**Kick-off memo: active benchtop vibration isolation platform**

Laboratories put microscopes and profilometers on ordinary benches, where footfall and building sway spoil the image. We will make a flat platform that stands under the instrument, senses vibration and cancels it. Volume is 200 a year.

**Instrument**
- Mass 0 to 100 kg, centre of gravity up to 40 mm from the platform's middle.
- Its base measures up to 350 x 400 mm and needs a seat flat within 0.2 mm.
- Its moving stage pushes with up to 6 N vertically and 3 N sideways.

**Isolation, in all six directions**
- Some isolation from 1 Hz upwards.
- 20 dB at 5 Hz; 40 dB from 10 to 200 Hz.

**Use**
- After a change of instrument the platform levels itself within 3 minutes, at the touch of a button. It returns to the same height within 0.2 mm and keeps it with the power off.
- Knocks and overload must not bring the active parts into contact.
- For transport the empty platform secures itself without tools and withstands 5 g sideways.

**Limits**
- At most 450 x 600 x 100 mm, everything included.
- At most 25 kg, with somewhere to put the fingers when lifting it.
- Sites have a 12 V, 5 A adapter with a 5.5 x 2.5 mm barrel plug. There is no compressed air at the benches.
- Indoor laboratory; outside surfaces are wiped with alcohol.

**Making it**
We are a precision machining and assembly shop. This volume supports no more than two small dedicated moulds or dies. One fitter builds each platform at a bench, so anything that needs aligning must be easy to reach at that moment.

---

## What the brief asks of the table

I size the support for 120 kg, a fifth over the brief. The moving table weighs about 12 kg, so the loaded natural frequency changes widely with the instrument. An off-centre load matters as much as a heavy one: 100 kg standing 40 mm off along the worst diagonal puts 34 % more than a quarter of its weight on one corner.

## Why soft springs alone lose

| Option | At the brief's limits | Verdict |
|---|---|---|
| Passive springs, isolating from 1 Hz | Natural frequency 0.71 Hz, so a sag of g/(2πf)² = 0.49 m | Does not fit in 100 mm |
| Air springs | Need an air supply | None at the benches |
| Stiffer springs with active damping | Millimetres of sag; the loops supply the rest | Chosen |

Each of the four steel springs has 3.8 mm wire, 38 mm outside diameter and 2.5 active coils. Its rate is Gd⁴/(8D³n) = 81,500 x 208.5/(8 x 40,000 x 2.5) = 21.2 N/mm. With 70 kg on the table that gives 5.1 Hz. Half that rate would need 31 mm of lift for the off-centre load, and the spring is only 42 mm long when free.

## Eight loops on shared axes

Six units are the minimum for six directions. At 2 N each, three upright ones give 6 N, and three lying ones give 3 N in their worst direction: exactly the stage's push, with nothing in hand. Four upright and four lying units give 8 N and 4 N.

Each unit puts sensor and voice coil on one axis. Sensor and coil ride on the table; the magnet stays on the base. The coil has 680 turns with a mean diameter of 29 mm, so 62 m of wire. At an estimated mean field of 0.19 T it gives 11.8 N/A, or 2 N at 0.17 A.

A geophone's signal fades below its own resonance, just where these loops must work. I use a piezo bimorph clamped at its centre, with a 41 g brass ring round its rim.

## Carrying the load within half a millimetre

The table may sink only 0.5 mm before it lands, yet 120 kg compresses the springs by 1,177/(4 x 21.2) = 13.9 mm. The spring feet must therefore rise.

| Option | Result |
|---|---|
| Coils carry the weight | 8 N available against 981 N |
| One motor for all four screws | 100 kg, 40 mm off centre, needs 3.9 mm more lift at one corner and 3.9 mm less at the opposite one |
| One motor per corner | Levels any permitted load; chosen |

Each gearmotor turns a worm, a 40-tooth wheel and an M12 x 1.5 screw. One worm turn lifts 0.0375 mm. At 435 N the screw needs about 0.52 Nm; through the worm, at an estimated 38 % efficiency, that is 34 Nmm of the motor's 100. Lead angles of 2.5 degrees on the screw and 3.8 on the worm lock both, so height holds without power.

A solid screw would need two spaced bearings, and the base is only 10 mm thick. The screw is therefore hollow and turns on a fixed 8 mm pin, which takes the spring's side force. Its thinnest section, the thread relief, carries 448 N on 24 mm²: 19 MPa.

Lift travel is 19.2 mm up and 1.3 mm down. With the lift fully up and the table landed, the spring is 21.0 mm long against 17.1 mm solid. Stress inside the coil is then about 830 MPa, so the springs are preset.

## Stops that become the transport lock

Four rods hang from the table through bushes in the base. An 8 mm neck in a 10 mm hole gives 1 mm of side play. The bobbins have 2 mm all round, so the rods are set to touch first.

Separate clamps would need working by hand or more motors. Instead, the lifts push the empty table up 1 mm until cones on the rods seat under the bushes. At the upper limit switches, with springs at the short end of tolerance, about 1,380 N remains. The 30 degree cones turn this into 795 N sideways, or 6.7 g, without counting friction.

## Filling 90 mm of height

From the bench up: feet 3, base 10, working room 57, carrier 8, top 12. The table is two plates because the upper spring seats must be clamped from above, after the carrier has been centred. The top then covers the screws.

Each lift stands 45 mm from its foot, which keeps the load path through the base short. A notch in each side panel, 70 mm wide and 22 mm high, is there for the fingers. If it ended at the top of the base it would be 10 mm high and, with the feet, leave only 13 mm above the bench, where 21 kg can pinch them. At 22 mm it leaves the 25 mm that ISO 13854 asks for a finger. The side posts are hollowed 12 mm deep above the notches, but a 2.3 mm wall closes them behind, to keep fingers off the lying sensors. The lower panel screw there sits above the hollow.

## Making 200 sets

The two dedicated tools are the bobbin mould (1,600 bobbins a year) and the corner-post extrusion die.

| Pieces | Material | Process and what it asks |
|---|---|---|
| Top, base, carrier | Aluminium tooling plate | Milled; rounded inside corners, locating channels 1 mm deep in base and carrier |
| Panels | Aluminium 5052-H32, 2.28 mm | Laser-cut, countersunk; 0.62 mm land below each countersink |
| Corner posts | Aluminium 6063-T6 | Extruded, sawn, ends milled; one section |
| Angle brackets | Aluminium 6063-T6 | Sawn from stock angle |
| Side and board posts | Aluminium 6061-T6 | Sawn bar, tapped; side posts also milled hollow above the notches |
| Feet, stop bushes, spring seats | Aluminium 6061-T6 | Turned |
| Sensor cups, worm housings | Aluminium 6061-T6 | Milled; housing bores in line |
| Stop rods, cone washers, lift screws | Stainless steel 303 | Turned; thread relief on the lift screw |
| Worms | Steel C45 | Turned, thread cut |
| Worm wheels, lift nuts | Bronze CuSn12 | Turned; wheels hobbed |
| Magnet cups, pole pieces | Free-cutting steel 11SMnPb30 | Turned, zinc plated |
| Sensor masses | Brass C360 | Turned |
| Springs | Spring steel | Coiled, ends ground, matched in fours |
| Bobbins | PBT-GF30 | Injection moulded; 0.6 degree bore draft |
| Coils | Copper winding | Layer-wound on the bobbin |
| Circuit boards | FR4 | Etched, reflowed |

Bought: gearmotors, bearings, dowel pins, N42 magnets, piezo discs, limit switches, buttons, DC socket and fasteners. The top, panels, corner posts and feet are powder coated against wiping.

## Building from the base up

1. Fit bushes, pins, corner posts and feet to the base.
2. Fit the four lifts and springs, then upright magnets and control board.
3. Build and trim the sensors with their coils; screw them to the carrier.
4. Lower the carrier. Gauge sleeves centre the rods while the upper seats are tapped over their springs and clamped; then fit the cones.
5. Slide the lying magnets 11 mm along their channels, over their coils.
6. Fit side posts and the wired front and rear panels.
7. Screw on the top from below, through access holes in the base, then close the sides.

## Check against the brief

The model that follows still has undamped plates. Its release waits for the calculations named below, and for either the plate damping or the buyer's answer on isolation.

| Target | Verdict |
|---|---|
| 100 kg, 40 mm off centre | Met: 15.5 mm of lift plus 1.5 for a short spring, of 18.7 before the switch stops; the 1.7 left covers a spring rate up to 9 % low, which the spring order must hold |
| Base 350 x 400 mm | Met: flat area 386 x 486 |
| Seat flat within 0.2 mm | To be tested, after working out how far the plates bend between the springs under 100 kg |
| Stage push 6 N and 3 N | To be tested; 8 N and 4 N estimated |
| Isolation from 1 Hz | Vertical to be tested, estimated from 0.6 Hz; sideways missed, from 1.3 Hz |
| 20 dB at 5 Hz | To be tested; 27 vertical and 25 sideways estimated with 20 kg |
| 40 dB, 10 to 200 Hz | Missed: vertical about 1 dB short; sideways up to 7 dB short from 11 to 110 Hz |
| Levels in 3 minutes | Met: full travel takes 2.2 minutes at 250 rpm |
| Height within 0.2 mm | To be tested; Hall sensors read each corner |
| Height held without power | Met: screw and worm both lock, as their leads of 2.5 and 3.8 degrees lie under the friction angle of 5.7 (greased bronze on steel, 0.1) |
| No contact of active parts | To be tested: stops allow 1.1 mm and misplacement 0.8, of 2, which leaves 0.1 for tilt and for bending of the rods. Both must be calculated first; if they take more, the bobbins need a wider gap |
| 5 g sideways, locked without tools | Met: 6.7 g |
| 450 x 600 x 100 mm | Met: 400 x 511.8 x 90 with buttons and socket |
| 25 kg, finger room | Met: about 21 kg; two notches, open to 25 mm above the bench |
| 12 V, 5 A adapter | Met: 45 W of 60 |
| 200 a year, two tools | Met |
| Wiped with alcohol | To be tested on the powder coat |
| Aligning within reach | Met: upper seats and lying magnets are set with top and sides off |

The sideways shortfall is the main open point. Two coils work there against springs about 1.45 times as stiff as in heave, and more gain would bring the plates' resonances too close to instability. The loops need up to 7 dB more sideways and 1 dB more vertically, so a damping layer between top and carrier has to be worked out and tried; it may cost seat flatness. Failing that, I must ask the buyer whether isolation from 1.3 Hz and 33 dB sideways, with 39 dB vertically, will do. Below their isolating range the loops amplify by up to 5 dB. The three rotations aren't estimated yet, nor is 5 Hz with 0 and 100 kg; both have to be worked out before release. The least phase margin is an estimated 30 degrees. Plate damping, sensor damping and thermal drift need a prototype.

design.py (build123d, millimetres) builds the pieces and their assembly, and ends with product, the parts list, where each made piece names the folder of its shop programs. Its other words: bodies: what moves as one, the first standing still; joins: how the copies of a body hold; joints: a tree, each at 0 in the pose drawn; stops: copies that meet at the end of a range; couples: gears, screws, belts and cables; followers: pushed along until they touch; springs: their two ends; order: each copy with the way it comes from, and how far; show: about six seconds of the product at work; carries: the load of its use; yearly: how many are made in a year; spec: the ratings, loads, sizes and flows of such a product; harnesses: wires and cables with their ends, holds and runs, cut to length; fills: oil, gas, sand, potting or vacuum in a vessel, not drawn; tolerances: datums, sizes and fits that matter, by piece. Part 1 of 2:

FILE: design.py
"""Active benchtop vibration isolation platform: a table on four motor-levelled springs, held still by eight sensor and voice-coil units."""
from math import acos, asin, cos, degrees, pi, radians, sin, tan

from build123d import *


# Case
WIDTH, DEPTH, HEIGHT, EDGE_R = 400, 500, 90, 7
TOP_T, BASE_T, CARRIER_T, SHEET = 12, 10, 8, 2.28
FOOT_D, FOOT_H, FOOT_AT = 40, 3, (180, -230)
FOOT_SPIGOT_D, FOOT_SPIGOT_H, FOOT_SINK = 20, 6, 6.5
PANEL_H, NOTCH_L, NOTCH_H, CARRIER_INSET = 70, 70, 22, 4  # with the feet, a notch leaves 25 for the fingers
SCREW_INSET, SCREW_Z, SIDE_POST_SCREW_Z, SILL_SCREW_Z = 12, (18, 58), (35, 58), 8
BUTTON_PITCH, BUTTON_Z, BEZEL_D, BEZEL_H, RING_D, CAP_D = 70, 33, 22, 1.8, 15.2, 13.6
BUTTON_THREAD, BUTTON_L, BUTTON_STROKE, TAG_L = 19, 24, 1.5, 4
SOCKET_THREAD, SOCKET_NOSE, SOCKET_L = 8, 10, 13
POST_W, POST_H, SIDE_POST_L, SIDE_POST_W, SIDE_POST_PITCH = 28, 50, 100, 20, 86
WINDOW, END_WINDOW, END_WINDOW_Y, WINDOW_R = 170, (150, 50), 205, 10
ACCESS_D, BASE_SINK, CARRIER_SINK, TOP_THREAD, BREAK = 10, 5.2, 3.2, 8.5, 0.4
FLOOR, CARRIER_TOP = FOOT_H + BASE_T, HEIGHT - TOP_T
CEILING = CARRIER_TOP - CARRIER_T
INNER_X, INNER_Y, INNER_R = WIDTH / 2 - SHEET, DEPTH / 2 - SHEET, EDGE_R - SHEET
CARRIER = WIDTH - 2 * CARRIER_INSET, DEPTH - 2 * CARRIER_INSET, EDGE_R - CARRIER_INSET
BASE_R, TROUGH_R, CUTTER_R, POST_THREAD, PIN_PRESS = INNER_R + 0.5, 7, 4.5, 11.5, 0.02
CHANNEL_DEPTH, CHANNEL_PLAY, DOWEL_D, DOWEL_L, TOP_DOWEL_X = 1, 0.1, 4, 16, 180  # what must line up stands in a milled channel or on dowels

# Stops: the table floats 0.5 down and 1 sideways; 1 up, four cones centre it and lock it for transport
FLOAT, SIDE_FLOAT, LOCK_LIFT, CONE_SLOPE = 0.5, 1, 1, tan(radians(30))
STOP_AT, BUSH_FLANGE_D, BUSH_FLANGE_H = (183, 170), 32, 2.5
BUSH_THREAD, BUSH_BORE, BUSH_WEB, BUSH_PIN_D, BUSH_PIN_PITCH = 22, 17, 3, 2.5, 27
ROD_D, ROD_NECK_D, END_THREAD, RELIEF_W, RELIEF_DEPTH = 14, 8, 10.5, 3.15, 1.1
CONE_D, CONE_H = 14.5, 3
WASHER_D, WASHER_T, SEAT_WASHER_T = 15, 1.2, 2  # DIN 9021 and DIN 7349 M5
BUSH_HOLE = ROD_NECK_D + 2 * SIDE_FLOAT
ROD_Z = FLOOR - BUSH_WEB - LOCK_LIFT + SIDE_FLOAT * CONE_SLOPE

# Load adjustment, about the axis of a lift screw: 21.2 N/mm a spring, so 120 kg takes 13.9 of lift and may stand 35 off centre
LIFT_AT, LIFT_DOWN, LIFT_THREAD = (143, 205), 1.3, 12
SPRING_D, SPRING_WIRE, SPRING_COILS, SPRING_SAG = 38, 3.8, 2.5, 1.4
KING_D, KING_L, KING_PLAY, END_PLAY = 8, 60, 0.03, 0.5  # the hollow screw turns on this pin, which takes the spring's side force and moment
KING_THREAD = 8  # depth of the M5 thread in an ISO 8735 pin
EASED_D, EASED_L = 8.1, 15  # the screw's bore is eased where the pressed wheel closes it
LIFT_BEARING, WORM_BEARING = (KING_D, 16, 5), (4, 9, 4)  # F8-16M thrust bearing and F684: bore, outside, width
WORM_FLANGE_D, WORM_FLANGE_T = 10.3, 1  # F684: its flange passes the thrust of lifting to the housing
LIFT_SEAT_D, WORM_SEAT_D, KEY_HOLE_D = LIFT_BEARING[1] + 0.6, WORM_BEARING[1] + 0.02, 4  # both bearings slip into their seats
BEARING_Z, WHEEL_BORE, WHEEL_PRESS = 11, 14, 0.05
MODULE, TEETH, PRESSURE_ANGLE, BACKLASH, WHEEL_W, HUB_D, HUB_H = 0.8, 40, 20, 0.08, 6, 22, 5
WORM_D, WORM_L, WORM_X, WORM_Z, WORM_END, WORM_BORE_L, SET_SCREW_Y = 12, 13, -22.1, 20.5, 15, 10, 11.5
MOTOR_D, MOTOR_L, MOTOR_Y, MOTOR_PITCH, SHAFT_D, SHAFT_L, SHAFT_FLAT = 22, 48, 24, 17, 4, 17, 1.5
HOUSING_X, HOUSING_Y, HOUSING_H, HOUSING_BACK, MOTOR_WALL = (-48, -10), -20, 14, 10, 4
HOUSING_HOLES, HOUSING_PINS, TROUGH, TROUGH_DEPTH = [(-43, -13), (-43, 17)], [(-43, -5), (-43, 9)], (18, 58), 4
NUT_D, NUT_H, NUT_FLANGE_D, NUT_PRESS = 18, 14, 22, 0.05
SEAT_D, SEAT_T, SEAT_H, SPIGOT_D = 54, 3, 9, 29.7
UPPER_D, UPPER_T, UPPER_H, UPPER_SINK = 42, 1.5, 7, 5
SEAT_SHIFT, SEAT_SCREW_ROOM = 2, (20, 5.5)  # each upper seat slides this far under its clamp screw, to centre the table in its stops
GUIDE_D, GUIDE_HOLE, GUIDE_L, GUIDE_X = 5, 5.5, 50, 23
CARD_X, CARD_Z, CARD_Y, CARD_SCREW_Z, PCB_T = (-24, 8), (15, 68), 29, (30, 56), 1.6
CARD_POST_W, CARD_POST_X, POST_SLIDE = 10, 19, 4  # the post slides along its channel, so that the switches pass over the seat's rim
SWITCH_BODY, PLUNGER_H, SWITCH_PIN_PITCH, SWITCH_PIN_DROP = (13.3, 5.3, 6.5), 2.1, 5.08, 8.5
SWITCH_STROKE, SWITCH_TRAVEL = 1.3, 2  # pressed in at the lift's stops, and at most; it trips at 0.8
HALL_MAGNET_D, HALL_MAGNET_L, HALL_MAGNET_Y, HALL_Z = 6, 15, 37, 64.5
LEAD_ANGLE = asin(MODULE / WORM_D)
WORM_LEAD, WHEEL_D = pi * MODULE / cos(LEAD_ANGLE), MODULE * TEETH / cos(LEAD_ANGLE)
WORM_TIP_D, WORM_ROOT_D, WORM_HUB_D = WORM_D + 2 * MODULE, WORM_D - 2.5 * MODULE, WORM_D - 2.75 * MODULE
WORM_ROOT_W = WORM_LEAD / 2 - 2.5 * MODULE * tan(radians(PRESSURE_ANGLE))
WHEEL_Z = WORM_Z - WHEEL_W / 2
HUB_TOP = WHEEL_Z + WHEEL_W + HUB_H
SEAT_Z, NECK_Z, COLLAR_Z, LIFT_TOP = HUB_TOP + LIFT_DOWN, HUB_TOP - 0.2, BEARING_Z + LIFT_BEARING[2], FOOT_H + KING_L
LIFT_UP, SCREW_TOP = LIFT_TOP - SEAT_Z - NUT_H, LIFT_TOP - END_PLAY
SPRING_Z, SPRING_TOP = SEAT_Z + SEAT_T, CEILING + UPPER_SINK - UPPER_T
SWITCH_Z = (HUB_TOP - PLUNGER_H + SWITCH_STROKE, SPRING_Z + LIFT_UP + PLUNGER_H - SWITCH_STROKE)

# Sensor and voice-coil units, along their axis from the magnet's foot: 11.8 N/A, so 2 N at 0.17 A.
# A bobbin has 2 of room all round, of which the stops allow 1.1.
UNIT_D, UNIT_L, UNIT_Y, UPRIGHT_X = 40, CEILING - FLOOR + 2 * CHANNEL_DEPTH, -145, 89
CUP_FLOOR, CUP_BORE, CUP_LEAD_IN, MAGNET_D, MAGNET_H, POLE_H, COIL_GAP = 7, 36, 0.6, 20, 10, 5, 2
BOBBIN_END, BOBBIN_LIP, COIL_ID, COIL_OD, COIL_L, COIL_R = 2, 1, 26.4, 31.6, 12, 0.3
FLANGE_W, FLANGE_Y, TONGUE_Y, LEAD_SLOT_W, LEAD_SLOT_DEPTH = 42, 28.5, 37, 5, 0.5
COIL_PIN_D, COIL_PIN_HOLE, COIL_PIN_L, COIL_PIN_PITCH, COIL_PIN_Y = 1, 1.3, 7, 3, 25.5
SENSOR_W, CAVITY_D, CAVITY_H, STEM_D = 45, 32, 25, 7
SENSOR_PITCH, FLANK_PITCH, SENSOR_THREAD, M3_THREAD = 34, (20, 24), 7.5, 7
DISC_D, DISC_HOLE, DISC_T, DISC_TAB_Y, DISC_TAB_H = 25, 3.1, 1.5, 5.5, 1  # with its mass: 170 pC for 1 m/s2, rings at 3.7 kHz, 20 MPa at 100 g
MASS_D, MASS_BORE, MASS_H, MASS_LEDGE, MASS_ROOM = 30, 21, 18, 7, 1.5  # the ledge puts the disc at the ring's centre of gravity
ANGLE_H, ANGLE_FOOT, ANGLE_T, ANGLE_W, ANGLE_HOLES = 50, 30, 6, 40, [(20, -12), (20, 12)]
MAGNET_SLIDE = 11  # a lying magnet slides this far along its channel, over the coil
BOBBIN_BORE, BOBBIN_D = MAGNET_D + 2 * COIL_GAP, CUP_BORE - 2 * COIL_GAP
CUP_H = CUP_FLOOR + MAGNET_H + POLE_H
COIL_Z = CUP_H - POLE_H / 2 - COIL_L / 2
SENSOR_Z = COIL_Z + COIL_L + BOBBIN_END + PCB_T
SENSOR_L, STEM_Z = UNIT_L - SENSOR_Z, CAVITY_H - MASS_ROOM - MASS_LEDGE
CHANNEL_Z, LYING_Z = FLOOR - CHANNEL_DEPTH, CEILING + CHANNEL_DEPTH - SENSOR_W / 2
UPRIGHT_CHANNEL, LYING_CHANNEL, ANGLE_CHANNEL = [
    (length + 2 * TROUGH_R, width + CHANNEL_PLAY, TROUGH_R) for length, width in ((SENSOR_W, SENSOR_W), (SENSOR_L, SENSOR_W), (ANGLE_FOOT + MAGNET_SLIDE, ANGLE_W))]
POST_CHANNEL = CARD_POST_W + 2 * CHANNEL_PLAY, CARD_POST_W + 2 * (CUTTER_R + POST_SLIDE), CUTTER_R

# Control board and wiring
BOARD_W, BOARD_SCREWS, SPACER_H, PAD, PAD_AT = 160, [(3, -74), (74, -74)], 4, (60, 20), (-6, -59)
TIE_W, TIE_H, TRUNK_X, PLUG_Y, CARD_PLUG_Z = 12.5, 4, 41, -73, 38
LOOP_NETS, BUTTON_NETS = ["COILA", "COILB", "RAIL", "GND", "MID", "ACC"], ["KEY", "GND", "RING", "GND"]
CARD_NETS, MOTOR_NETS = ["+5V", "GND", "HEIGHT", "LOW", "HIGH"], ["MOTORA", "MOTORB"]

# Metric screws: pitch, clearance hole, cap head, its counterbore and key
PITCH = {3: 0.5, 4: 0.7, 5: 0.8, 6: 1, 12: 1.5, 22: 1.5}
CLEAR = {2.5: 2.9, 3: 3.4, 4: 4.5, 5: 5.5, 6: 6.6}
HEAD, COUNTERBORE = {2.5: 4.5, 3: 5.5, 4: 7, 5: 8.5, 6: 10}, {3: 6.5, 4: 8, 5: 10, 6: 11}
KEY, COUNTERSINK = {2.5: 2, 3: 2.5, 4: 3, 5: 4, 6: 5}, 2.24


def each(outer, *inner):
    """Every inner place within every outer place."""
    return [a * b for a in outer for b in inner]


def four(x, y):
    return [Pos(x, -y), Pos(x, y), Pos(-x, y), Pos(-x, -y)]


# Places. Sides and corners count anticlockwise from the front and the front right.
FLIP, TO_FRONT, TO_REAR, TO_RIGHT = Rot(180, 0, 0), Rot(90, 0, 0), Rot(-90, 0, 0), Rot(0, 90, 0)
SIDES = [Rot(0, 0, 90 * k) for k in range(4)]
ENDS, FLANKS = SIDES[::2], SIDES[1::2]
CORNERS = [at * side for at, side in zip(four(FOOT_AT[0], -FOOT_AT[1]), SIDES)]
LIFTS = [at * side for at, side in zip(four(*LIFT_AT), SIDES)]
STOPS = four(*STOP_AT)
FRONT, REAR = each(ENDS, Pos(0, -DEPTH / 2) * TO_FRONT)
SIDE_PANELS = each(FLANKS, Pos(0, -WIDTH / 2) * TO_FRONT)
SIDE_POSTS = each(FLANKS, Pos(0, SIDE_POST_W / 2 - INNER_X))
SIDE_POST_HOLES = [Pos(s * SIDE_POST_PITCH / 2, 0) for s in (-1, 1)]
REAR_HOLES = [Pos(s * (WIDTH / 2 - SCREW_INSET), z) for s in (-1, 1) for z in SCREW_Z]
FRONT_HOLES = REAR_HOLES + [Pos(0, SILL_SCREW_Z)]
SIDE_HOLES = [Pos(s * (DEPTH / 2 - SCREW_INSET), z) for s in (-1, 1) for z in SCREW_Z] + [Pos(0, z) for z in SIDE_POST_SCREW_Z]
BUTTON_HOLES, SOCKET_HOLE = [Pos(s * BUTTON_PITCH, BUTTON_Z) for s in (-1, 0, 1)], Pos(-TRUNK_X, BUTTON_Z)
BUTTONS, SOCKET = each([FRONT], *BUTTON_HOLES), REAR * SOCKET_HOLE
POST_OUT = WIDTH / 2 - FOOT_AT[0]
POST_FACE, POST_SCREW = POST_OUT - SHEET, POST_OUT - SCREW_INSET
POST_TAPS = each([Pos(Z=z) for z in SCREW_Z], Pos(POST_SCREW, -POST_FACE) * TO_FRONT, Pos(POST_FACE, -POST_SCREW) * TO_RIGHT)
SIDE_POST_TAPS = [Pos(0, -SIDE_POST_W / 2, z) * TO_FRONT for z in SIDE_POST_SCREW_Z]
SILL_TAP = Pos(0, -INNER_Y, SILL_SCREW_Z) * TO_FRONT
NOTCHES, END_WINDOWS = each(ENDS, Pos(WIDTH / 2, 0)), each(ENDS, Pos(0, END_WINDOW_Y))
TOP_SCREWS = four(95, 230) + four(178, 115) + each(SIDES, Pos(30, -105))
TOP_DOWELS, HOUSING_DOWELS = each(ENDS, Pos(TOP_DOWEL_X, 0)), each(LIFTS, *map(Pos, HOUSING_PINS))
WORM_AXIS = Pos(WORM_X, 0, WORM_Z) * TO_REAR
WORMS, MOTOR_HOLES = each(LIFTS, WORM_AXIS), [Pos(s * MOTOR_PITCH / 2, 0, MOTOR_Y) for s in (-1, 1)]
TROUGHS = each(LIFTS, Pos(WORM_X, MOTOR_Y + MOTOR_L / 2))
HOUSING_SCREWS, GUIDES = each(LIFTS, *map(Pos, HOUSING_HOLES)), each(LIFTS, Pos(GUIDE_X, 0))
CARD_POSTS, HALL_MAGNETS = each(LIFTS, Pos(CARD_POST_X, CARD_Y + PCB_T + CARD_POST_W / 2)), each(LIFTS, Pos(0, HALL_MAGNET_Y))
CARD_POST_TAPS = [Pos(0, -CARD_POST_W / 2, z) * TO_FRONT for z in CARD_SCREW_Z]
SWITCHES = each(each(LIFTS, Pos(0, CARD_Y - SWITCH_BODY[1] / 2)), Pos(Z=SWITCH_Z[0]), Pos(Z=SWITCH_Z[1]) * Rot(0, 180, 0))
UPRIGHT = each(SIDES, Pos(UPRIGHT_X, UNIT_Y))
LYING = each(SIDES, Pos(UNIT_L / 2, UNIT_Y, LYING_Z) * Rot(0, -90, 0))
UNITS = each(UPRIGHT, Pos(Z=CHANNEL_Z)) + LYING
DISCS = each(UNITS, Pos(Z=SENSOR_Z + STEM_Z) * FLIP)
SENSOR_HOLES, COIL_PINS = four(SENSOR_PITCH / 2, SENSOR_PITCH / 2), [Pos(s * COIL_PIN_PITCH / 2, COIL_PIN_Y) for s in (-1, 1)]
FLANK_HOLES = four(FLANK_PITCH[0] / 2, FLANK_PITCH[1] / 2)
FLANK_TAPS = each([Pos(SENSOR_W / 2, 0, SENSOR_L / 2) * TO_RIGHT], *FLANK_HOLES)
LYING_SEATS = each(SIDES, Pos((SENSOR_L - UNIT_L) / 2, UNIT_Y))
SENSOR_SCREWS = each(UPRIGHT, *SENSOR_HOLES) + each(LYING_SEATS, *FLANK_HOLES)
ANGLES = each(SIDES, Pos(UNIT_L / 2 + ANGLE_T, UNIT_Y) * Rot(0, 0, 180))
ANGLE_SEATS, ANGLE_SCREWS = each(ANGLES, Pos((ANGLE_FOOT - MAGNET_SLIDE) / 2, 0)), each(ANGLES, *map(Pos, ANGLE_HOLES))
ANGLE_AXIS = Pos(Z=LYING_Z - CHANNEL_Z) * Rot(0, -90, 0)
BOARD_HOLES = each(SIDES, *map(Pos, BOARD_SCREWS))
LIFT_TIES = each(LIFTS, Pos(0, 72, FLOOR), Pos(-46, 88, FLOOR) * Rot(0, 0, 90))
TRUNK_TIES = each(ENDS, Pos(-TRUNK_X, -118, FLOOR), Pos(-TRUNK_X, -176, FLOOR)) + [Pos(5, -192, FLOOR) * Rot(0, 0, 90)]
TIES = LIFT_TIES + TRUNK_TIES
STANDING, HANGING = (Align.CENTER, Align.CENTER, Align.MIN), (Align.CENTER, Align.CENTER, Align.MAX)


# Features
def boss(d, z0, z1, mode=Mode.ADD):
    with Locations((0, 0, (z0 + z1) / 2)):
        Cylinder(d / 2, abs(z1 - z0), mode=mode)


def bore(d, z0, z1):
    boss(d, z0, z1, Mode.SUBTRACT)


def tapped(d, depth):
    """A blind thread down from each place, drilled two pitches deeper."""
    bore(d, 0, -depth)
    bore(d - PITCH[d], 0, -depth - 2 * PITCH[d])


def channels(z, *kinds):
    """The room of shallow channels from z up, each kind as (places, size)."""
    with BuildPart() as p:
        with BuildSketch(Plane.XY.offset(z)):
            for places, size in kinds:
                with Locations(places):
                    RectangleRounded(*size)
        extrude(amount=CHANNEL_DEPTH)
    return p.part


def rims(builder, *wanted):
    """The round edges about the z axis with these (diameter, z)."""
    return [e for e in builder.edges().filter_by(GeomType.CIRCLE) for d, z in wanted if abs(2 * e.radius - d) < 0.1 and (e.arc_center - Vector(0, 0, z)).length < 0.01]


# Case
def make_top_plate():
    with BuildPart() as p:
        Box(WIDTH, DEPTH, TOP_T, align=STANDING)
        fillet(p.edges().filter_by_position(Axis.Z, 1, TOP_T), EDGE_R)
        with Locations(each(TOP_SCREWS, FLIP)):
            tapped(5, TOP_THREAD)
        for places, (d, depth) in (LIFTS, SEAT_SCREW_ROOM), (TOP_DOWELS, (DOWEL_D + 0.2, TOP_THREAD)):
            with Locations(places):
                bore(d, 0, depth)
    return p.part


def make_base_plate():
    with BuildPart() as p:
        with BuildSketch(Plane.XY.offset(FOOT_H)):
            RectangleRounded(2 * INNER_X, 2 * INNER_Y, BASE_R)
            with Locations(NOTCHES):
                RectangleRounded(2 * SIDE_POST_W, NOTCH_L, TROUGH_R, mode=Mode.SUBTRACT)
        extrude(amount=BASE_T)
        with BuildSketch(Plane.XY.offset(FLOOR)):
            with Locations(TROUGHS):
                RectangleRounded(*TROUGH, TROUGH_R)
        extrude(amount=-TROUGH_DEPTH, mode=Mode.SUBTRACT)
        add(channels(CHANNEL_Z, (ANGLE_SEATS, ANGLE_CHANNEL), (CARD_POSTS, POST_CHANNEL)), mode=Mode.SUBTRACT)
        with Locations(UPRIGHT):
            bore(UNIT_D + CHANNEL_PLAY, CHANNEL_Z, FLOOR)
        with Locations(LIFTS):
            bore(LIFT_SEAT_D, BEARING_Z, FLOOR)
        with Locations(CORNERS):
            bore(FOOT_SPIGOT_D + 0.2, FOOT_H, FOOT_H + FOOT_SPIGOT_H + 0.2)
        for d, places in ((CLEAR[6], CORNERS), (BUSH_THREAD, STOPS), (ACCESS_D, TOP_SCREWS), (4, HOUSING_SCREWS), (3, BOARD_HOLES),
                          (KING_D - PIN_PRESS, LIFTS), (GUIDE_D - PIN_PRESS, GUIDES), (DOWEL_D - PIN_PRESS, HOUSING_DOWELS)):
            with Locations(places):
                bore(d, FOOT_H, FLOOR)
        for d, places in (5, UPRIGHT + each(SIDE_POSTS, *SIDE_POST_HOLES)), (4, CARD_POSTS + ANGLE_SCREWS):
            with Locations(each(places, Pos(Z=FOOT_H) * FLIP)):
                CounterBoreHole(CLEAR[d] / 2, COUNTERBORE[d] / 2, BASE_SINK)
        with Locations(SILL_TAP):
            tapped(3, M3_THREAD)
    return p.part


def make_carrier():
    with BuildPart() as p:
        with BuildSketch(Plane.XY.offset(CEILING)):
            RectangleRounded(*CARRIER)
            RectangleRounded(WINDOW, WINDOW, WINDOW_R, mode=Mode.SUBTRACT)
            with Locations(END_WINDOWS):
                RectangleRounded(*END_WINDOW, WINDOW_R, mode=Mode.SUBTRACT)
        extrude(amount=CARRIER_T)
        add(channels(CEILING, (UPRIGHT, UPRIGHT_CHANNEL), (LYING_SEATS, LYING_CHANNEL)), mode=Mode.SUBTRACT)
        with Locations(LIFTS):
            bore(UPPER_D + 2 * SEAT_SHIFT, CEILING, CEILING + UPPER_SINK)
            bore(5 + 2 * SEAT_SHIFT, CEILING, CARRIER_TOP)
        with Locations(HALL_MAGNETS):
            bore(HALL_MAGNET_D + 0.1, CEILING, HALL_Z + HALL_MAGNET_L / 2)
        with Locations(TOP_DOWELS):
            bore(DOWEL_D - PIN_PRESS, CEILING, CARRIER_TOP)
        with Locations(each(STOPS, Pos(Z=CARRIER_TOP))):
            CounterSinkHole(CLEAR[5] / 2, COUNTERSINK * 5 / 2, counter_sink_angle=90)
        for d, places in (5, each(TOP_SCREWS, Pos(Z=CEILING) * FLIP)), (3, each(SENSOR_SCREWS, Pos(Z=CARRIER_TOP))):
            with Locations(places):
                CounterBoreHole(CLEAR[d] / 2, COUNTERBORE[d] / 2, CARRIER_SINK)
    return p.part


def panel(length, screws, holes=(), d=0, notch=False):
    """A wall between two corner posts; y is the height above the bench, z = 0 its outer face."""
    with BuildPart() as p:
        with BuildSketch():
            with Locations((0, FOOT_H)):
                Rectangle(length - 2 * EDGE_R - 0.2, PANEL_H, align=(Align.CENTER, Align.MIN))
                if notch:
                    RectangleRounded(NOTCH_L, 2 * NOTCH_H, 1, mode=Mode.SUBTRACT)
            if holes:
                with Locations(holes):
                    Circle(d / 2 + 0.1, mode=Mode.SUBTRACT)
        extrude(amount=-SHEET)
        with Locations(screws):
            CounterSinkHole(CLEAR[3] / 2, COUNTERSINK * 3 / 2, counter_sink_angle=90)
    return p.part


def make_front_panel():
    return panel(WIDTH, FRONT_HOLES, BUTTON_HOLES, BUTTON_THREAD)  # 19 mm anti-vandal buttons


def make_rear_panel():
    return panel(WIDTH, REAR_HOLES, [SOCKET_HOLE], SOCKET_THREAD)


def make_side_panel():
    return panel(DEPTH, SIDE_HOLES, notch=True)


def make_corner_post():
    """An extrusion with a rebate for each panel; its nose runs on past the base and the carrier."""
    nose = POST_OUT - EDGE_R
    with BuildPart() as p:
        with BuildSketch(Plane.XY.offset(FOOT_H)):
            with Locations((nose, -nose)):
                Circle(EDGE_R)
                Circle(INNER_R, mode=Mode.SUBTRACT)
                Rectangle(EDGE_R, EDGE_R, align=(Align.MIN, Align.MAX), mode=Mode.INTERSECT)
        extrude(amount=PANEL_H)
        with BuildSketch(Plane.XY.offset(FLOOR)):
            with Locations((POST_FACE, -POST_FACE)):
                RectangleRounded(POST_W - SHEET, POST_W - SHEET, INNER_R, align=(Align.MAX, Align.MIN))
        extrude(amount=POST_H)
        with Locations(Pos(Z=FLOOR) * FLIP):
            tapped(6, POST_THREAD)
        with Locations(POST_TAPS):
            tapped(3, M3_THREAD)
    return p.part


def make_side_post():  # roofs the finger notch and closes it behind
    with BuildPart() as p:
        with BuildSketch(Plane.XY.offset(FLOOR)):
            Rectangle(SIDE_POST_L, SIDE_POST_W)
        extrude(amount=POST_H)
        with BuildSketch(Plane.XY.offset(FLOOR)):
            with Locations((0, -SIDE_POST_W / 2 - SHEET)):
                RectangleRounded(NOTCH_L, 2 * SIDE_POST_W, TROUGH_R)
        extrude(amount=FOOT_H + NOTCH_H - FLOOR, mode=Mode.SUBTRACT)
        with Locations(each(SIDE_POST_HOLES, Pos(Z=FLOOR) * FLIP)):
            tapped(5, END_THREAD)
        with Locations(SIDE_POST_TAPS):
            tapped(3, M3_THREAD)
    return p.part


def make_foot():
    top = FOOT_H + FOOT_SPIGOT_H
    with BuildPart() as p:
        boss(FOOT_D, 0, FOOT_H)
        boss(FOOT_SPIGOT_D, FOOT_H, top)
        chamfer(rims(p, (FOOT_D, 0), (FOOT_SPIGOT_D, top)), BREAK)
        with Locations(FLIP):
            CounterBoreHole(CLEAR[6] / 2, COUNTERBORE[6] / 2, FOOT_SINK)
    return p.part


# Stops
def make_stop_bush():
    cone = (BUSH_BORE - BUSH_HOLE) / 2 * CONE_SLOPE
    with BuildPart() as p:
        boss(BUSH_FLANGE_D, -BUSH_FLANGE_H, 0)
        boss(BUSH_THREAD - 2 * RELIEF_DEPTH, 0, RELIEF_W)
        boss(BUSH_THREAD, RELIEF_W, BASE_T)
        chamfer(rims(p, (BUSH_THREAD, BASE_T)), RELIEF_DEPTH)
        chamfer(rims(p, (BUSH_FLANGE_D, -BUSH_FLANGE_H)), BREAK)
        bore(BUSH_BORE, -BUSH_FLANGE_H, BASE_T - BUSH_WEB - cone)
        with Locations((0, 0, BASE_T - BUSH_WEB)):
            Cone(BUSH_BORE / 2, BUSH_HOLE / 2, cone, align=HANGING, mode=Mode.SUBTRACT)
        bore(BUSH_HOLE, 0, BASE_T)
        with GridLocations(0, BUSH_PIN_PITCH, 1, 2):
            bore(BUSH_PIN_D, -BUSH_FLANGE_H, 0)  # for a pin spanner
    return p.part


def make_stop_rod():
    with BuildPart() as p:
        boss(ROD_NECK_D, ROD_Z, FLOOR + FLOAT)
        boss(ROD_D, FLOOR + FLOAT, CEILING)
        chamfer(rims(p, (ROD_NECK_D, ROD_Z), (ROD_D, CEILING)), BREAK)
        with Locations(Pos(Z=CEILING), Pos(Z=ROD_Z) * FLIP):
            tapped(5, END_THREAD)
    return p.part


def make_stop_washer():
    cone = (CONE_D - ROD_NECK_D) / 2 * CONE_SLOPE
    with BuildPart() as p:
        Cone(CONE_D / 2, ROD_NECK_D / 2, cone, align=HANGING)
        boss(CONE_D, -CONE_H, -cone)
        Hole(5.1 / 2)
    return p.part


# Load adjustment
def make_lift_screw():
    with BuildPart() as p:
        boss(LIFT_BEARING[1], COLLAR_Z, WHEEL_Z)
        boss(WHEEL_BORE + WHEEL_PRESS, WHEEL_Z, NECK_Z)
        boss(LIFT_THREAD - 2 * RELIEF_DEPTH, NECK_Z, NECK_Z + RELIEF_W)
        boss(LIFT_THREAD, NECK_Z + RELIEF_W, SCREW_TOP)
        chamfer(rims(p, (LIFT_THREAD, SCREW_TOP)), RELIEF_DEPTH)
        chamfer(rims(p, (WHEEL_BORE, NECK_Z)), BREAK)
        bore(KING_D + KING_PLAY, COLLAR_Z, SCREW_TOP)
        bore(EASED_D, COLLAR_Z, COLLAR_Z + EASED_L)
    return p.part


def wheel_blank():
    with BuildPart() as p:
        boss(WHEEL_D + 2 * MODULE, 0, WHEEL_W)
        boss(HUB_D, WHEEL_W, WHEEL_W + HUB_H)
        chamfer(rims(p, (HUB_D, WHEEL_W + HUB_H)), BREAK)
        Hole(WHEEL_BORE / 2)
    return p.part


def flank(r, side):
    """The point at radius r on the involute flank of the gap that follows the tooth on +x."""
    alpha = radians(PRESSURE_ANGLE)
    here = acos(min(1, WHEEL_D / 2 * cos(alpha) / r))
    half = (pi / 2 / TEETH + BACKLASH / WHEEL_D) + (tan(here) - here) - (tan(alpha) - alpha)
    return r * cos(pi / TEETH + side * half), r * sin(pi / TEETH + side * half)


def make_worm_wheel():
    radii = [WHEEL_D / 2 + k * MODULE for k in (-1.25, 0, 1.2)]
    twist = degrees(2 * WHEEL_W * tan(LEAD_ANGLE) / WHEEL_D)
    with BuildSketch() as gap:
        with BuildLine():
            left, right = ThreePointArc([flank(r, -1) for r in radii]), ThreePointArc([flank(r, 1) for r in radii])
            Line(left @ 0, right @ 0)
            Line(left @ 1, right @ 1)
        make_face()
    with BuildPart() as p:
        add(wheel_blank())
        with PolarLocations(0, TEETH, start_angle=-twist / 2):
            add(Solid.extrude_linear_with_rotation(gap.face(), (0, 0, 0), (0, 0, WHEEL_W), twist), mode=Mode.SUBTRACT)
    return p.part


def worm_blank():
    journal, _, width = WORM_BEARING
    with BuildPart() as p:
        boss(WORM_TIP_D, -WORM_L / 2, WORM_L / 2)
        chamfer(p.edges().filter_by(GeomType.CIRCLE), 1)
        boss(WORM_HUB_D, 0, WORM_END)
        boss(journal + 1.5, -WORM_END, 0)
        boss(journal + 0.005, -WORM_END - width, 0)  # k5 for an F684 bearing
        chamfer(rims(p, (WORM_HUB_D, WORM_END), (journal, -WORM_END - width)), BREAK)
        bore(SHAFT_D, WORM_END - WORM_BORE_L, WORM_END)
    return p.part


def make_worm():  # one start, right hand, 3.8 degrees of lead: it locks itself
    root, depth, start = WORM_ROOT_D / 2, 2.4 * MODULE, -3 * WORM_LEAD
    narrow, wide = WORM_ROOT_W / 2, WORM_ROOT_W / 2 + depth * tan(radians(PRESSURE_ANGLE))
    with BuildPart() as groove:
        with BuildLine():
            Helix(WORM_LEAD, WORM_LEAD, root)
        with BuildSketch(Plane.XZ):
            Polygon((root, -narrow), (root + depth, -wide), (root + depth, wide), (root, narrow), align=None)
        sweep(is_frenet=True)
    with BuildPart() as p:
        add(worm_blank())
        for turn in range(6):
            add(Pos(Z=start + turn * WORM_LEAD) * groove.part, mode=Mode.SUBTRACT)
        with Locations(Pos(Z=SET_SCREW_Y) * TO_FRONT):
            bore(3, 0, root)
    return p.part


def make_worm_housing():
    (back, mouth), wall = HOUSING_X, -WORM_END - WORM_FLANGE_T
    with BuildPart() as p:
        with BuildSketch(Plane.XY.offset(FLOOR)):
            with Locations((back, HOUSING_Y)):
                Rectangle(mouth - back, MOTOR_Y - HOUSING_Y, align=Align.MIN)
            with Locations((back + HOUSING_BACK, wall)):
                RectangleRounded(mouth - back, MOTOR_Y - MOTOR_WALL - wall, CUTTER_R, align=Align.MIN, mode=Mode.SUBTRACT)
        extrude(amount=HOUSING_H)
        with Locations(WORM_AXIS):
            Hole(WORM_SEAT_D / 2)  # in line, for an F684 bearing and the motor's pilot
            with Locations(MOTOR_HOLES):
                bore(CLEAR[2.5], 0, -MOTOR_WALL)
                bore(KEY_HOLE_D, -MOTOR_Y - WORM_END, HOUSING_Y - MOTOR_Y)  # lets the driver through
        with Locations(HOUSING_HOLES):
            Hole(CLEAR[4] / 2)
        with Locations(HOUSING_PINS):
            Hole((DOWEL_D + PIN_PRESS) / 2)
    return p.part


def make_lift_nut():
    with BuildPart() as p:
        boss(NUT_FLANGE_D, 0, SEAT_T)
        boss(NUT_D + NUT_PRESS, SEAT_T, NUT_H)
        chamfer(rims(p, (NUT_FLANGE_D, 0), (NUT_D, NUT_H)), BREAK)
        Hole(LIFT_THREAD / 2)
    return p.part


def make_lower_seat():
    with BuildPart() as p:
        boss(SEAT_D, 0, SEAT_T)
        boss(SPIGOT_D, SEAT_T, SEAT_H)
        chamfer(rims(p, (SPIGOT_D, SEAT_H)), 2)
        with Locations(FLIP):
            CounterBoreHole(NUT_D / 2, NUT_FLANGE_D / 2 + 0.5, SEAT_T)
        with Locations((0, GUIDE_X)):
            Hole(GUIDE_HOLE / 2)
    return p.part


def make_upper_seat():
    with BuildPart() as p:
        boss(UPPER_D, 0, UPPER_T)
        boss(SPIGOT_D, UPPER_T, UPPER_H)
        chamfer(rims(p, (SPIGOT_D, UPPER_H)), 2)
        Hole(5 / 2)
    return p.part


def make_spring():
    return ring(SPRING_D, SPRING_D - 2 * SPRING_WIRE, SPRING_TOP - SPRING_Z)


def make_board_post():
    with BuildPart() as p:
        with BuildSketch(Plane.XY.offset(CHANNEL_Z)):
            Rectangle(CARD_POST_W, CARD_POST_W)
        extrude(amount=POST_H)
        with Locations(Pos(Z=CHANNEL_Z) * FLIP):
            tapped(4, TOP_THREAD)
        with Locations(CARD_POST_TAPS):
            Hole(3 / 2)
    return p.part


def make_lift_board():  # carries two limit switches and the Hall height sensor; y is the height above the bench
    with BuildPart() as p:
        with BuildSketch():
            with Locations((CARD_X[0], CARD_Z[0])):
                RectangleRounded(CARD_X[1] - CARD_X[0], CARD_Z[1] - CARD_Z[0], 1, align=Align.MIN)
        extrude(amount=PCB_T)
        with Locations([(-CARD_POST_X, z) for z in CARD_SCREW_Z]):
            Hole(3.2 / 2)
    return p.part


# Sensor and voice-coil unit
def make_magnet_cup():
    with BuildPart() as p:
        boss(UNIT_D, 0, CUP_H)
        chamfer(rims(p, (UNIT_D, 0), (UNIT_D, CUP_H)), BREAK)
        bore(CUP_BORE, CUP_FLOOR + 1, CUP_H)
        chamfer(rims(p, (CUP_BORE, CUP_H)), CUP_LEAD_IN)
        bore(MAGNET_D + 0.1, CUP_FLOOR, CUP_H)
        Hole(5 / 2)
    return p.part


def make_pole_piece():
    with BuildPart() as p:
        boss(MAGNET_D, 0, POLE_H)
        chamfer(rims(p, (MAGNET_D, POLE_H)), BREAK)
    return p.part


def cover(reach, thickness):
    """A plate over the sensor cup's mouth that stands out on +y."""
    with BuildPart() as p:
        with BuildSketch():
            with Locations((0, reach)):
                RectangleRounded(FLANGE_W, FLANGE_W / 2 + reach, 2, align=(Align.CENTER, Align.MAX))
        extrude(amount=thickness)
        with Locations(SENSOR_HOLES):
            Hole(3.2 / 2)
    return p.part


def make_bobbin():  # z = 0 is the start of the winding; its two ends run along a slot in the flange to the pins
    with BuildPart() as p:
        add(Pos(Z=COIL_L) * cover(FLANGE_Y, BOBBIN_END))
        boss(BOBBIN_D, -BOBBIN_LIP, 0)
        boss(COIL_ID, 0, COIL_L)
        with BuildSketch(Plane.XY.offset(COIL_L + BOBBIN_END)):
            Circle(BOBBIN_BORE / 2)
        extrude(amount=-BOBBIN_END - COIL_L - BOBBIN_LIP, taper=-0.6, mode=Mode.SUBTRACT)
        fillet(rims(p, (COIL_ID, 0), (COIL_ID, COIL_L)), COIL_R)
        with BuildSketch(Plane.XY.offset(COIL_L)):
            with Locations((0, FLANGE_Y)):
                Trapezoid(LEAD_SLOT_W, FLANGE_Y - COIL_ID / 2 - 2 * COIL_R, 89, rotation=180, align=(Align.CENTER, Align.MIN))
        extrude(amount=LEAD_SLOT_DEPTH, mode=Mode.SUBTRACT)
        with Locations(COIL_PINS):
            Hole((COIL_PIN_D + 0.05) / 2)
    return p.part


def make_voice_coil():
    with BuildPart() as p:
        boss(COIL_OD, 0, COIL_L)
        Hole(COIL_ID / 2)
        fillet(rims(p, (COIL_ID, 0), (COIL_ID, COIL_L)), COIL_R)
        with BuildSketch(Plane.XY.offset(COIL_L)):  # its ends, varnished into the slot and wrapped round the pins
            with Locations(COIL_PINS):
                Rectangle(LEAD_SLOT_DEPTH, COIL_PIN_Y - (COIL_ID + COIL_OD) / 4, align=(Align.CENTER, Align.MAX))
                Circle(COIL_PIN_D / 2 + 0.4)
                Circle(COIL_PIN_D / 2, mode=Mode.SUBTRACT)
        extrude(amount=LEAD_SLOT_DEPTH)
    return p.part


def make_sensor_cup():  # a stiff block that is screwed to the carrier by its back (upright) or its flank (lying); z = 0 is its mouth
    with BuildPart() as p:
        Box(SENSOR_W, SENSOR_W, SENSOR_L, align=STANDING)
        bore(CAVITY_D, 0, CAVITY_H)
        boss(STEM_D, STEM_Z, CAVITY_H)
        with Locations(each(SENSOR_HOLES, FLIP, Pos(Z=SENSOR_L)) + FLANK_TAPS + [Pos(Z=STEM_Z) * FLIP]):
            tapped(3, SENSOR_THREAD)
    return p.part


def make_sensor_mass():  # a ring that is bonded round the disc's rim and hangs in still air; z = 0 is its ledge
    top = MASS_H - MASS_LEDGE
    with BuildPart() as p:
        boss(MASS_D, -MASS_LEDGE, top)
        chamfer(p.edges().filter_by(GeomType.CIRCLE), BREAK)
        bore(DISC_D + 0.1, 0, top)
        Hole(MASS_BORE / 2)
    return p.part


def make_sensor_board():  # the preamplifier; it shuts and screens the cup, and keeps the coil's heat from it
    with BuildPart() as p:
        add(cover(TONGUE_Y, PCB_T))
        with Locations(COIL_PINS):
            Hole(COIL_PIN_HOLE / 2)
    return p.part


def make_angle_bracket():  # holds a lying magnet over its foot
    with BuildPart() as p:
        with BuildSketch(Plane.XZ):
            Rectangle(ANGLE_FOOT, ANGLE_T, align=Align.MIN)
            Rectangle(ANGLE_T, ANGLE_H, align=Align.MIN)
        extrude(amount=ANGLE_W / 2, both=True)
        with Locations(ANGLE_HOLES):
            Hole(4 / 2)
        with Locations(ANGLE_AXIS):
            CounterSinkHole(CLEAR[5] / 2, COUNTERSINK * 5 / 2, counter_sink_angle=90)
    return p.part


def make_control_board():
    with BuildPart() as p:
        with BuildSketch():
            RectangleRounded(BOARD_W, BOARD_W, 3)
        extrude(amount=PCB_T)
        with Locations(BOARD_HOLES):
            Hole(3.2 / 2)
    return p.part


# Plain shapes and bought parts
def ring(outside, inside, height):
    with BuildPart() as p:
        boss(outside, 0, height)
        Hole(inside / 2)
    return p.part


def pin(d, length, edge):
    with BuildPart() as p:
        boss(d, 0, length)
        chamfer(p.edges().filter_by(GeomType.CIRCLE), edge)
    return p.part


def screw(d, length, head="cap"):
    top = {"cap": d, "button": 0.55 * d}.get(head, 0)
    key = KEY[d] if head == "cap" else d / 2 if head == "set" else (d + 1) / 2
    with BuildPart() as p:
        boss(d, -length, 0)
        chamfer(rims(p, (d, -length)), 0.12 * d)
        if head == "cap":
            boss(HEAD[d], 0, top)
        elif head == "button":
            Cone(0.95 * d, 0.5 * d, top, align=STANDING)
        elif head == "flat":
            Cone(d / 2, COUNTERSINK * d / 2, (COUNTERSINK - 1) * d / 2, align=HANGING)
        with BuildSketch(Plane.XY.offset(top)):
            RegularPolygon(key / 2, 6, major_radius=False)
        extrude(amount=-0.44 * d, mode=Mode.SUBTRACT)
    return p.part


def nut(d, across, height):
    with BuildPart() as p:
        with BuildSketch():
            RegularPolygon(across / 2, 6, major_radius=False)
        extrude(amount=height)
        Hole(d / 2)
    return p.part


def bearing(inside, outside, width):
    """The outer ring and the inner ring."""
    race = inside + 0.32 * (outside - inside)
    return ring(outside, race + 0.4, width), ring(race, inside, width)


def make_king_pin():
    with BuildPart() as p:
        add(pin(KING_D, KING_L, BREAK))
        with Locations(Pos(Z=KING_L)):
            tapped(5, KING_THREAD)
    return p.part


def make_piezo_disc():
    with BuildPart() as p:
        add(ring(DISC_D, DISC_HOLE, DISC_T))
        with Locations((0, DISC_TAB_Y, DISC_T)):
            Box(2, 2, DISC_TAB_H, align=STANDING)
    return p.part


def make_gearmotor():
    with BuildPart() as p:
        boss(MOTOR_D, MOTOR_Y, MOTOR_Y + MOTOR_L)
        boss(WORM_BEARING[1] - 0.04, MOTOR_Y - 2, MOTOR_Y)
        bore(SHAFT_D + 0.02, MOTOR_Y - 2, MOTOR_Y + 8)
        with Locations(MOTOR_HOLES):
            bore(2.5, 0, 5)
        with Locations((0, 0, MOTOR_Y + MOTOR_L)), GridLocations(10, 0, 2, 1):
            Box(0.5, 2, 2, align=STANDING)
    return p.part


def make_motor_shaft():
    with BuildPart() as p:
        boss(SHAFT_D - 0.02, MOTOR_Y - SHAFT_L, MOTOR_Y + 8)
        with Locations((0, -SHAFT_FLAT, MOTOR_Y - SHAFT_L)):
            Box(SHAFT_D, 1, SHAFT_L - 4, align=(Align.CENTER, Align.MAX, Align.MIN), mode=Mode.SUBTRACT)
    return p.part


def make_limit_switch():
    with BuildPart() as p:
        Box(*SWITCH_BODY, align=HANGING)
        Box(1.3, 3, 4 + SWITCH_TRAVEL, align=HANGING, mode=Mode.SUBTRACT)
        with Locations((0, 0, -SWITCH_PIN_DROP)), GridLocations(SWITCH_PIN_PITCH, 0, 3, 1):
            Box(0.9, SWITCH_BODY[1] / 2, SWITCH_PIN_DROP - SWITCH_BODY[2], align=(Align.CENTER, Align.MIN, Align.MIN))
    return p.part


def make_switch_plunger():
    with BuildPart() as p:
        with Locations((0, 0, PLUNGER_H)):
            Box(1.2, 2.9, 4 + PLUNGER_H, align=HANGING)
    return p.part


def make_button():
    with BuildPart() as p:
        boss(BEZEL_D, 0, BEZEL_H)
        chamfer(rims(p, (BEZEL_D, BEZEL_H)), 1.2)
        boss(BUTTON_THREAD, -12, 0)
        boss(BUTTON_THREAD - 2, -BUTTON_L, 0)
        bore(RING_D, 0, BEZEL_H)
        bore(CAP_D + 0.1, -6 - BUTTON_STROKE, 0)
        with Locations((0, 0, -BUTTON_L)), GridLocations(3.5, 0, 4, 1):
            Box(0.5, 2.8, TAG_L, align=HANGING)
    return p.part


def make_dc_socket():
    with BuildPart() as p:
        boss(11, 0, 2.5)
        boss(SOCKET_THREAD, -8, SOCKET_NOSE)
        boss(6.5, -SOCKET_L, 0)
        bore(5.6, 0.5, SOCKET_NOSE)  # takes a 5.5 x 2.5 barrel plug
        boss(2.5, 0, SOCKET_NOSE - 1.5)
        with Locations((0, 0, -SOCKET_L)), GridLocations(4, 0, 2, 1):
            Box(0.5, 2.5, TAG_L, align=HANGING)
    return p.part


def make_tie_mount():
    with BuildPart() as p:
        Box(TIE_W, TIE_W, 1, align=STANDING)
        Box(4, 7, TIE_H, align=STANDING)
        with Locations((0, 0, 1)):
            Box(4, 4, TIE_H - 2.2, align=STANDING, mode=Mode.SUBTRACT)
    return p.part


if __name__ == "__main__":
    def at(places, piece, z=0, turn=Rot()):
        """A copy of the piece at each place, raised by z."""
        return [place * Pos(Z=z) * turn * piece for place in places]

    race = LIFT_BEARING[2] / 2
    worm_outer, worm_inner = bearing(*WORM_BEARING)
    worm_outer += ring(WORM_FLANGE_D, WORM_BEARING[1] - 1, WORM_FLANGE_T)
    button, led_ring, cap = make_button(), ring(RING_D, CAP_D + 0.1, BEZEL_H - 0.2), pin(CAP_D, 6 + BEZEL_H, 0.2)
    dowel = pin(DOWEL_D, DOWEL_L, BREAK)
    m5x12, m4x10, m3x10 = screw(5, 12), screw(4, 10), screw(3, 10)
    sunk = FOOT_H + BASE_SINK
    assembly = Compound(children=[
        make_base_plate(),  # Base plate-1
        make_carrier(),  # Carrier-1
        Pos(Z=CARRIER_TOP) * make_top_plate(),  # Top plate-1
        *at(TOP_SCREWS, m5x12, CEILING + CARRIER_SINK, FLIP),  # Top screw
        *at(TOP_DOWELS, dowel, CEILING),  # Top dowel
        FRONT * make_front_panel(),  # Front panel-1
        REAR * make_rear_panel(),  # Rear panel-1
        *at(SIDE_PANELS, make_side_panel()),  # Side panel
        *at(each([FRONT], *FRONT_HOLES) + each([REAR], *REAR_HOLES) + each(SIDE_PANELS, *SIDE_HOLES), screw(3, 8, "flat")),  # Panel screw
        *at(CORNERS, make_corner_post()),  # Corner post
        *at(SIDE_POSTS, make_side_post()),  # Side post
        *at(each(SIDE_POSTS, *SIDE_POST_HOLES), m5x12, sunk, FLIP),  # Side post screw
        *at(CORNERS, make_foot()),  # Foot
        *at(CORNERS, screw(6, 16), FOOT_SINK, FLIP),  # Foot screw
        *at(BUTTONS[:1], button),  # Power button
        *at(BUTTONS[:1], led_ring),  # Power LED ring
        *at(BUTTONS[:1], cap, -6),  # Power button cap
        *at(BUTTONS[1:], button),  # Button
        *at(BUTTONS[1:], led_ring),  # LED ring
        *at(BUTTONS[1:], cap, -6),  # Button cap
        *at(BUTTONS, nut(BUTTON_THREAD, 22, 3), -SHEET, FLIP),  # Button nut
        SOCKET * make_dc_socket(),  # DC socket-1
        *at([SOCKET], nut(SOCKET_THREAD, 13, 4), -SHEET, FLIP),  # Socket nut
        *at(STOPS, make_stop_bush(), FOOT_H),  # Stop bush
        *at(STOPS, make_stop_rod()),  # Stop rod
        *at(STOPS, screw(5, 16, "flat"), CARRIER_TOP),  # Rod screw
        *at(STOPS, make_stop_washer(), ROD_Z),  # Stop washer
        *at(STOPS, screw(5, 10, "button"), ROD_Z - CONE_H, FLIP),  # Stop screw
        *at(LIFTS, make_king_pin(), FOOT_H),  # King pin
        *at(LIFTS, ring(LIFT_BEARING[1], KING_D, race), BEARING_Z),  # Lift bearing lower
        *at(LIFTS, ring(LIFT_BEARING[1], KING_D + 0.2, race), BEARING_Z + race),  # Lift bearing upper
        *at(LIFTS, make_lift_screw()),  # Lift screw
        *at(LIFTS, make_worm_wheel(), WHEEL_Z),  # Worm wheel
        *at(LIFTS, ring(WASHER_D, 5.3, WASHER_T), LIFT_TOP),  # End washer
        *at(LIFTS, screw(5, 8, "button"), LIFT_TOP + WASHER_T),  # End screw
        *at(LIFTS, make_lift_nut(), SEAT_Z),  # Lift nut
        *at(LIFTS, make_lower_seat(), SEAT_Z, Rot(0, 0, -90)),  # Lower seat
        *at(GUIDES, pin(GUIDE_D, GUIDE_L, 0.5), FOOT_H),  # Guide pin
        *at(LIFTS, make_spring(), SPRING_Z),  # Spring
        *at(LIFTS, make_upper_seat(), CEILING + UPPER_SINK, FLIP),  # Upper seat
        *at(LIFTS, ring(WASHER_D, 5.3, SEAT_WASHER_T), CARRIER_TOP),  # Seat washer
        *at(LIFTS, screw(5, 12, "button"), CARRIER_TOP + SEAT_WASHER_T),  # Seat screw
        *at(LIFTS, make_worm_housing()),  # Worm housing
        *at(HOUSING_DOWELS, dowel, FOOT_H),  # Housing dowel
        *at(HOUSING_SCREWS, screw(4, 20), FLOOR + HOUSING_H),  # Housing screw
        *at(WORMS, worm_outer, -WORM_END, FLIP),  # Worm bearing outer
        *at(WORMS, worm_inner, -WORM_END, FLIP),  # Worm bearing inner
        *at(WORMS, make_worm()),  # Worm
        *at(each(WORMS, Pos(Z=SET_SCREW_Y) * TO_FRONT), screw(3, 4, "set"), SHAFT_FLAT + 4),  # Set screw
        *at(WORMS, make_gearmotor()),  # Gearmotor
        *at(WORMS, make_motor_shaft()),  # Motor shaft
        *at(each(WORMS, *MOTOR_HOLES), screw(2.5, 8), -MOTOR_WALL, FLIP),  # Motor screw
        *at(CARD_POSTS, make_board_post()),  # Board post
        *at(CARD_POSTS, m4x10, sunk, FLIP),  # Board post screw
        *at(each(LIFTS, Pos(0, CARD_Y) * Rot(0, 0, 180) * TO_FRONT), make_lift_board()),  # Lift board
        *at(each(CARD_POSTS, *CARD_POST_TAPS), m3x10, PCB_T),  # Lift board screw

        *at(SWITCHES, make_limit_switch()),  # Limit switch
        *at(SWITCHES, make_switch_plunger()),  # Switch plunger
        *at(HALL_MAGNETS, pin(HALL_MAGNET_D, HALL_MAGNET_L, 0.2), HALL_Z - HALL_MAGNET_L / 2),  # Height magnet
        *at(UNITS, make_magnet_cup()),  # Magnet cup
        *at(UNITS, pin(MAGNET_D, MAGNET_H, 0.2), CUP_FLOOR),  # Magnet
        *at(UNITS, make_pole_piece(), CUP_FLOOR + MAGNET_H),  # Pole piece
        *at(UPRIGHT, screw(5, 10), sunk, FLIP),  # Cup screw
        *at(LYING, screw(5, 12, "flat"), -ANGLE_T, FLIP),  # Bracket screw
        *at(UNITS, make_bobbin(), COIL_Z),  # Bobbin
        *at(UNITS, make_voice_coil(), COIL_Z),  # Voice coil
        *at(each(UNITS, *COIL_PINS), pin(COIL_PIN_D, COIL_PIN_L, 0.1), SENSOR_Z + 1.5, FLIP),  # Coil pin
        *at(each(UNITS, *SENSOR_HOLES), screw(3, 10, "button"), COIL_Z + COIL_L, FLIP),  # Bobbin screw
        *at(UNITS, make_sensor_board(), SENSOR_Z - PCB_T),  # Sensor board
        *at(UNITS, make_sensor_cup(), SENSOR_Z),  # Sensor cup
        *at(DISCS, make_piezo_disc()),  # Piezo disc
        *at(DISCS, make_sensor_mass()),  # Sensor mass
        *at(DISCS, ring(STEM_D, 3.2, 0.5), DISC_T),  # Disc washer
        *at(DISCS, screw(3, 8), DISC_T + 0.5),  # Disc screw
        *at(SENSOR_SCREWS, m3x10, CARRIER_TOP - CARRIER_SINK),  # Sensor screw
        *at(ANGLES, make_angle_bracket(), CHANNEL_Z),  # Angle bracket
        *at(ANGLE_SCREWS, m4x10, sunk, FLIP),  # Angle screw
        Pos(Z=FLOOR + SPACER_H) * make_control_board(),  # Control board-1
        *at(BOARD_HOLES, ring(6, 3.2, SPACER_H), FLOOR),  # Spacer
        *at(BOARD_HOLES, screw(3, 12), FLOOR + SPACER_H + PCB_T),  # Board screw
        *at(each(SIDES, Pos(PAD_AT)), Box(*PAD, SPACER_H, align=STANDING), FLOOR),  # Thermal pad
        *at(TIES, make_tie_mount()),  # Tie mount
    ])

ALU, PLATE, SHEET_ALU, PROFILE = "aluminium 6061-T6", "aluminium tooling plate", "aluminium 5052-H32", "aluminium 6063-T6"
STEEL, STAINLESS, BRONZE, PALE = "free-cutting steel 11SMnPb30", "stainless steel 303", "bronze CuSn12", "#dadada paint"
MADE = {
    "Top plate": (PLATE, "#101010 paint"), "Base plate": (PLATE, "aluminium"), "Carrier": (PLATE, "aluminium"),
    "Front panel": (SHEET_ALU, PALE), "Rear panel": (SHEET_ALU, PALE), "Side panel": (SHEET_ALU, PALE),
    "Corner post": (PROFILE, PALE), "Side post": (ALU, "aluminium"), "Foot": (ALU, "#141414 paint"),
    "Stop bush": (ALU, "aluminium"), "Stop rod": (STAINLESS, "stainless steel"), "Stop washer": (STAINLESS, "stainless steel"),
    "Lift screw": (STAINLESS, "stainless steel"), "Worm wheel": (BRONZE, "bronze"), "Worm": ("steel C45", "blackened steel"),
    "Worm housing": (ALU, "aluminium"), "Lift nut": (BRONZE, "bronze"), "Lower seat": (ALU, "aluminium"), "Upper seat": (ALU, "aluminium"),
    "Spring": ("spring steel", "blackened steel"), "Board post": (ALU, "aluminium"), "Lift board": ("FR4", "green plastic"),
    "Magnet cup": (STEEL, "zinc steel"), "Pole piece": (STEEL, "zinc steel"), "Bobbin": ("PBT-GF30", "black plastic"), "Voice coil": ("copper winding", "copper"),
    "Sensor cup": (ALU, "aluminium"), "Sensor mass": ("brass C360", "brass"), "Sensor board": ("FR4", "green plastic"),
    "Angle bracket": (PROFILE, "aluminium"), "Control board": ("FR4", "green plastic"),
}
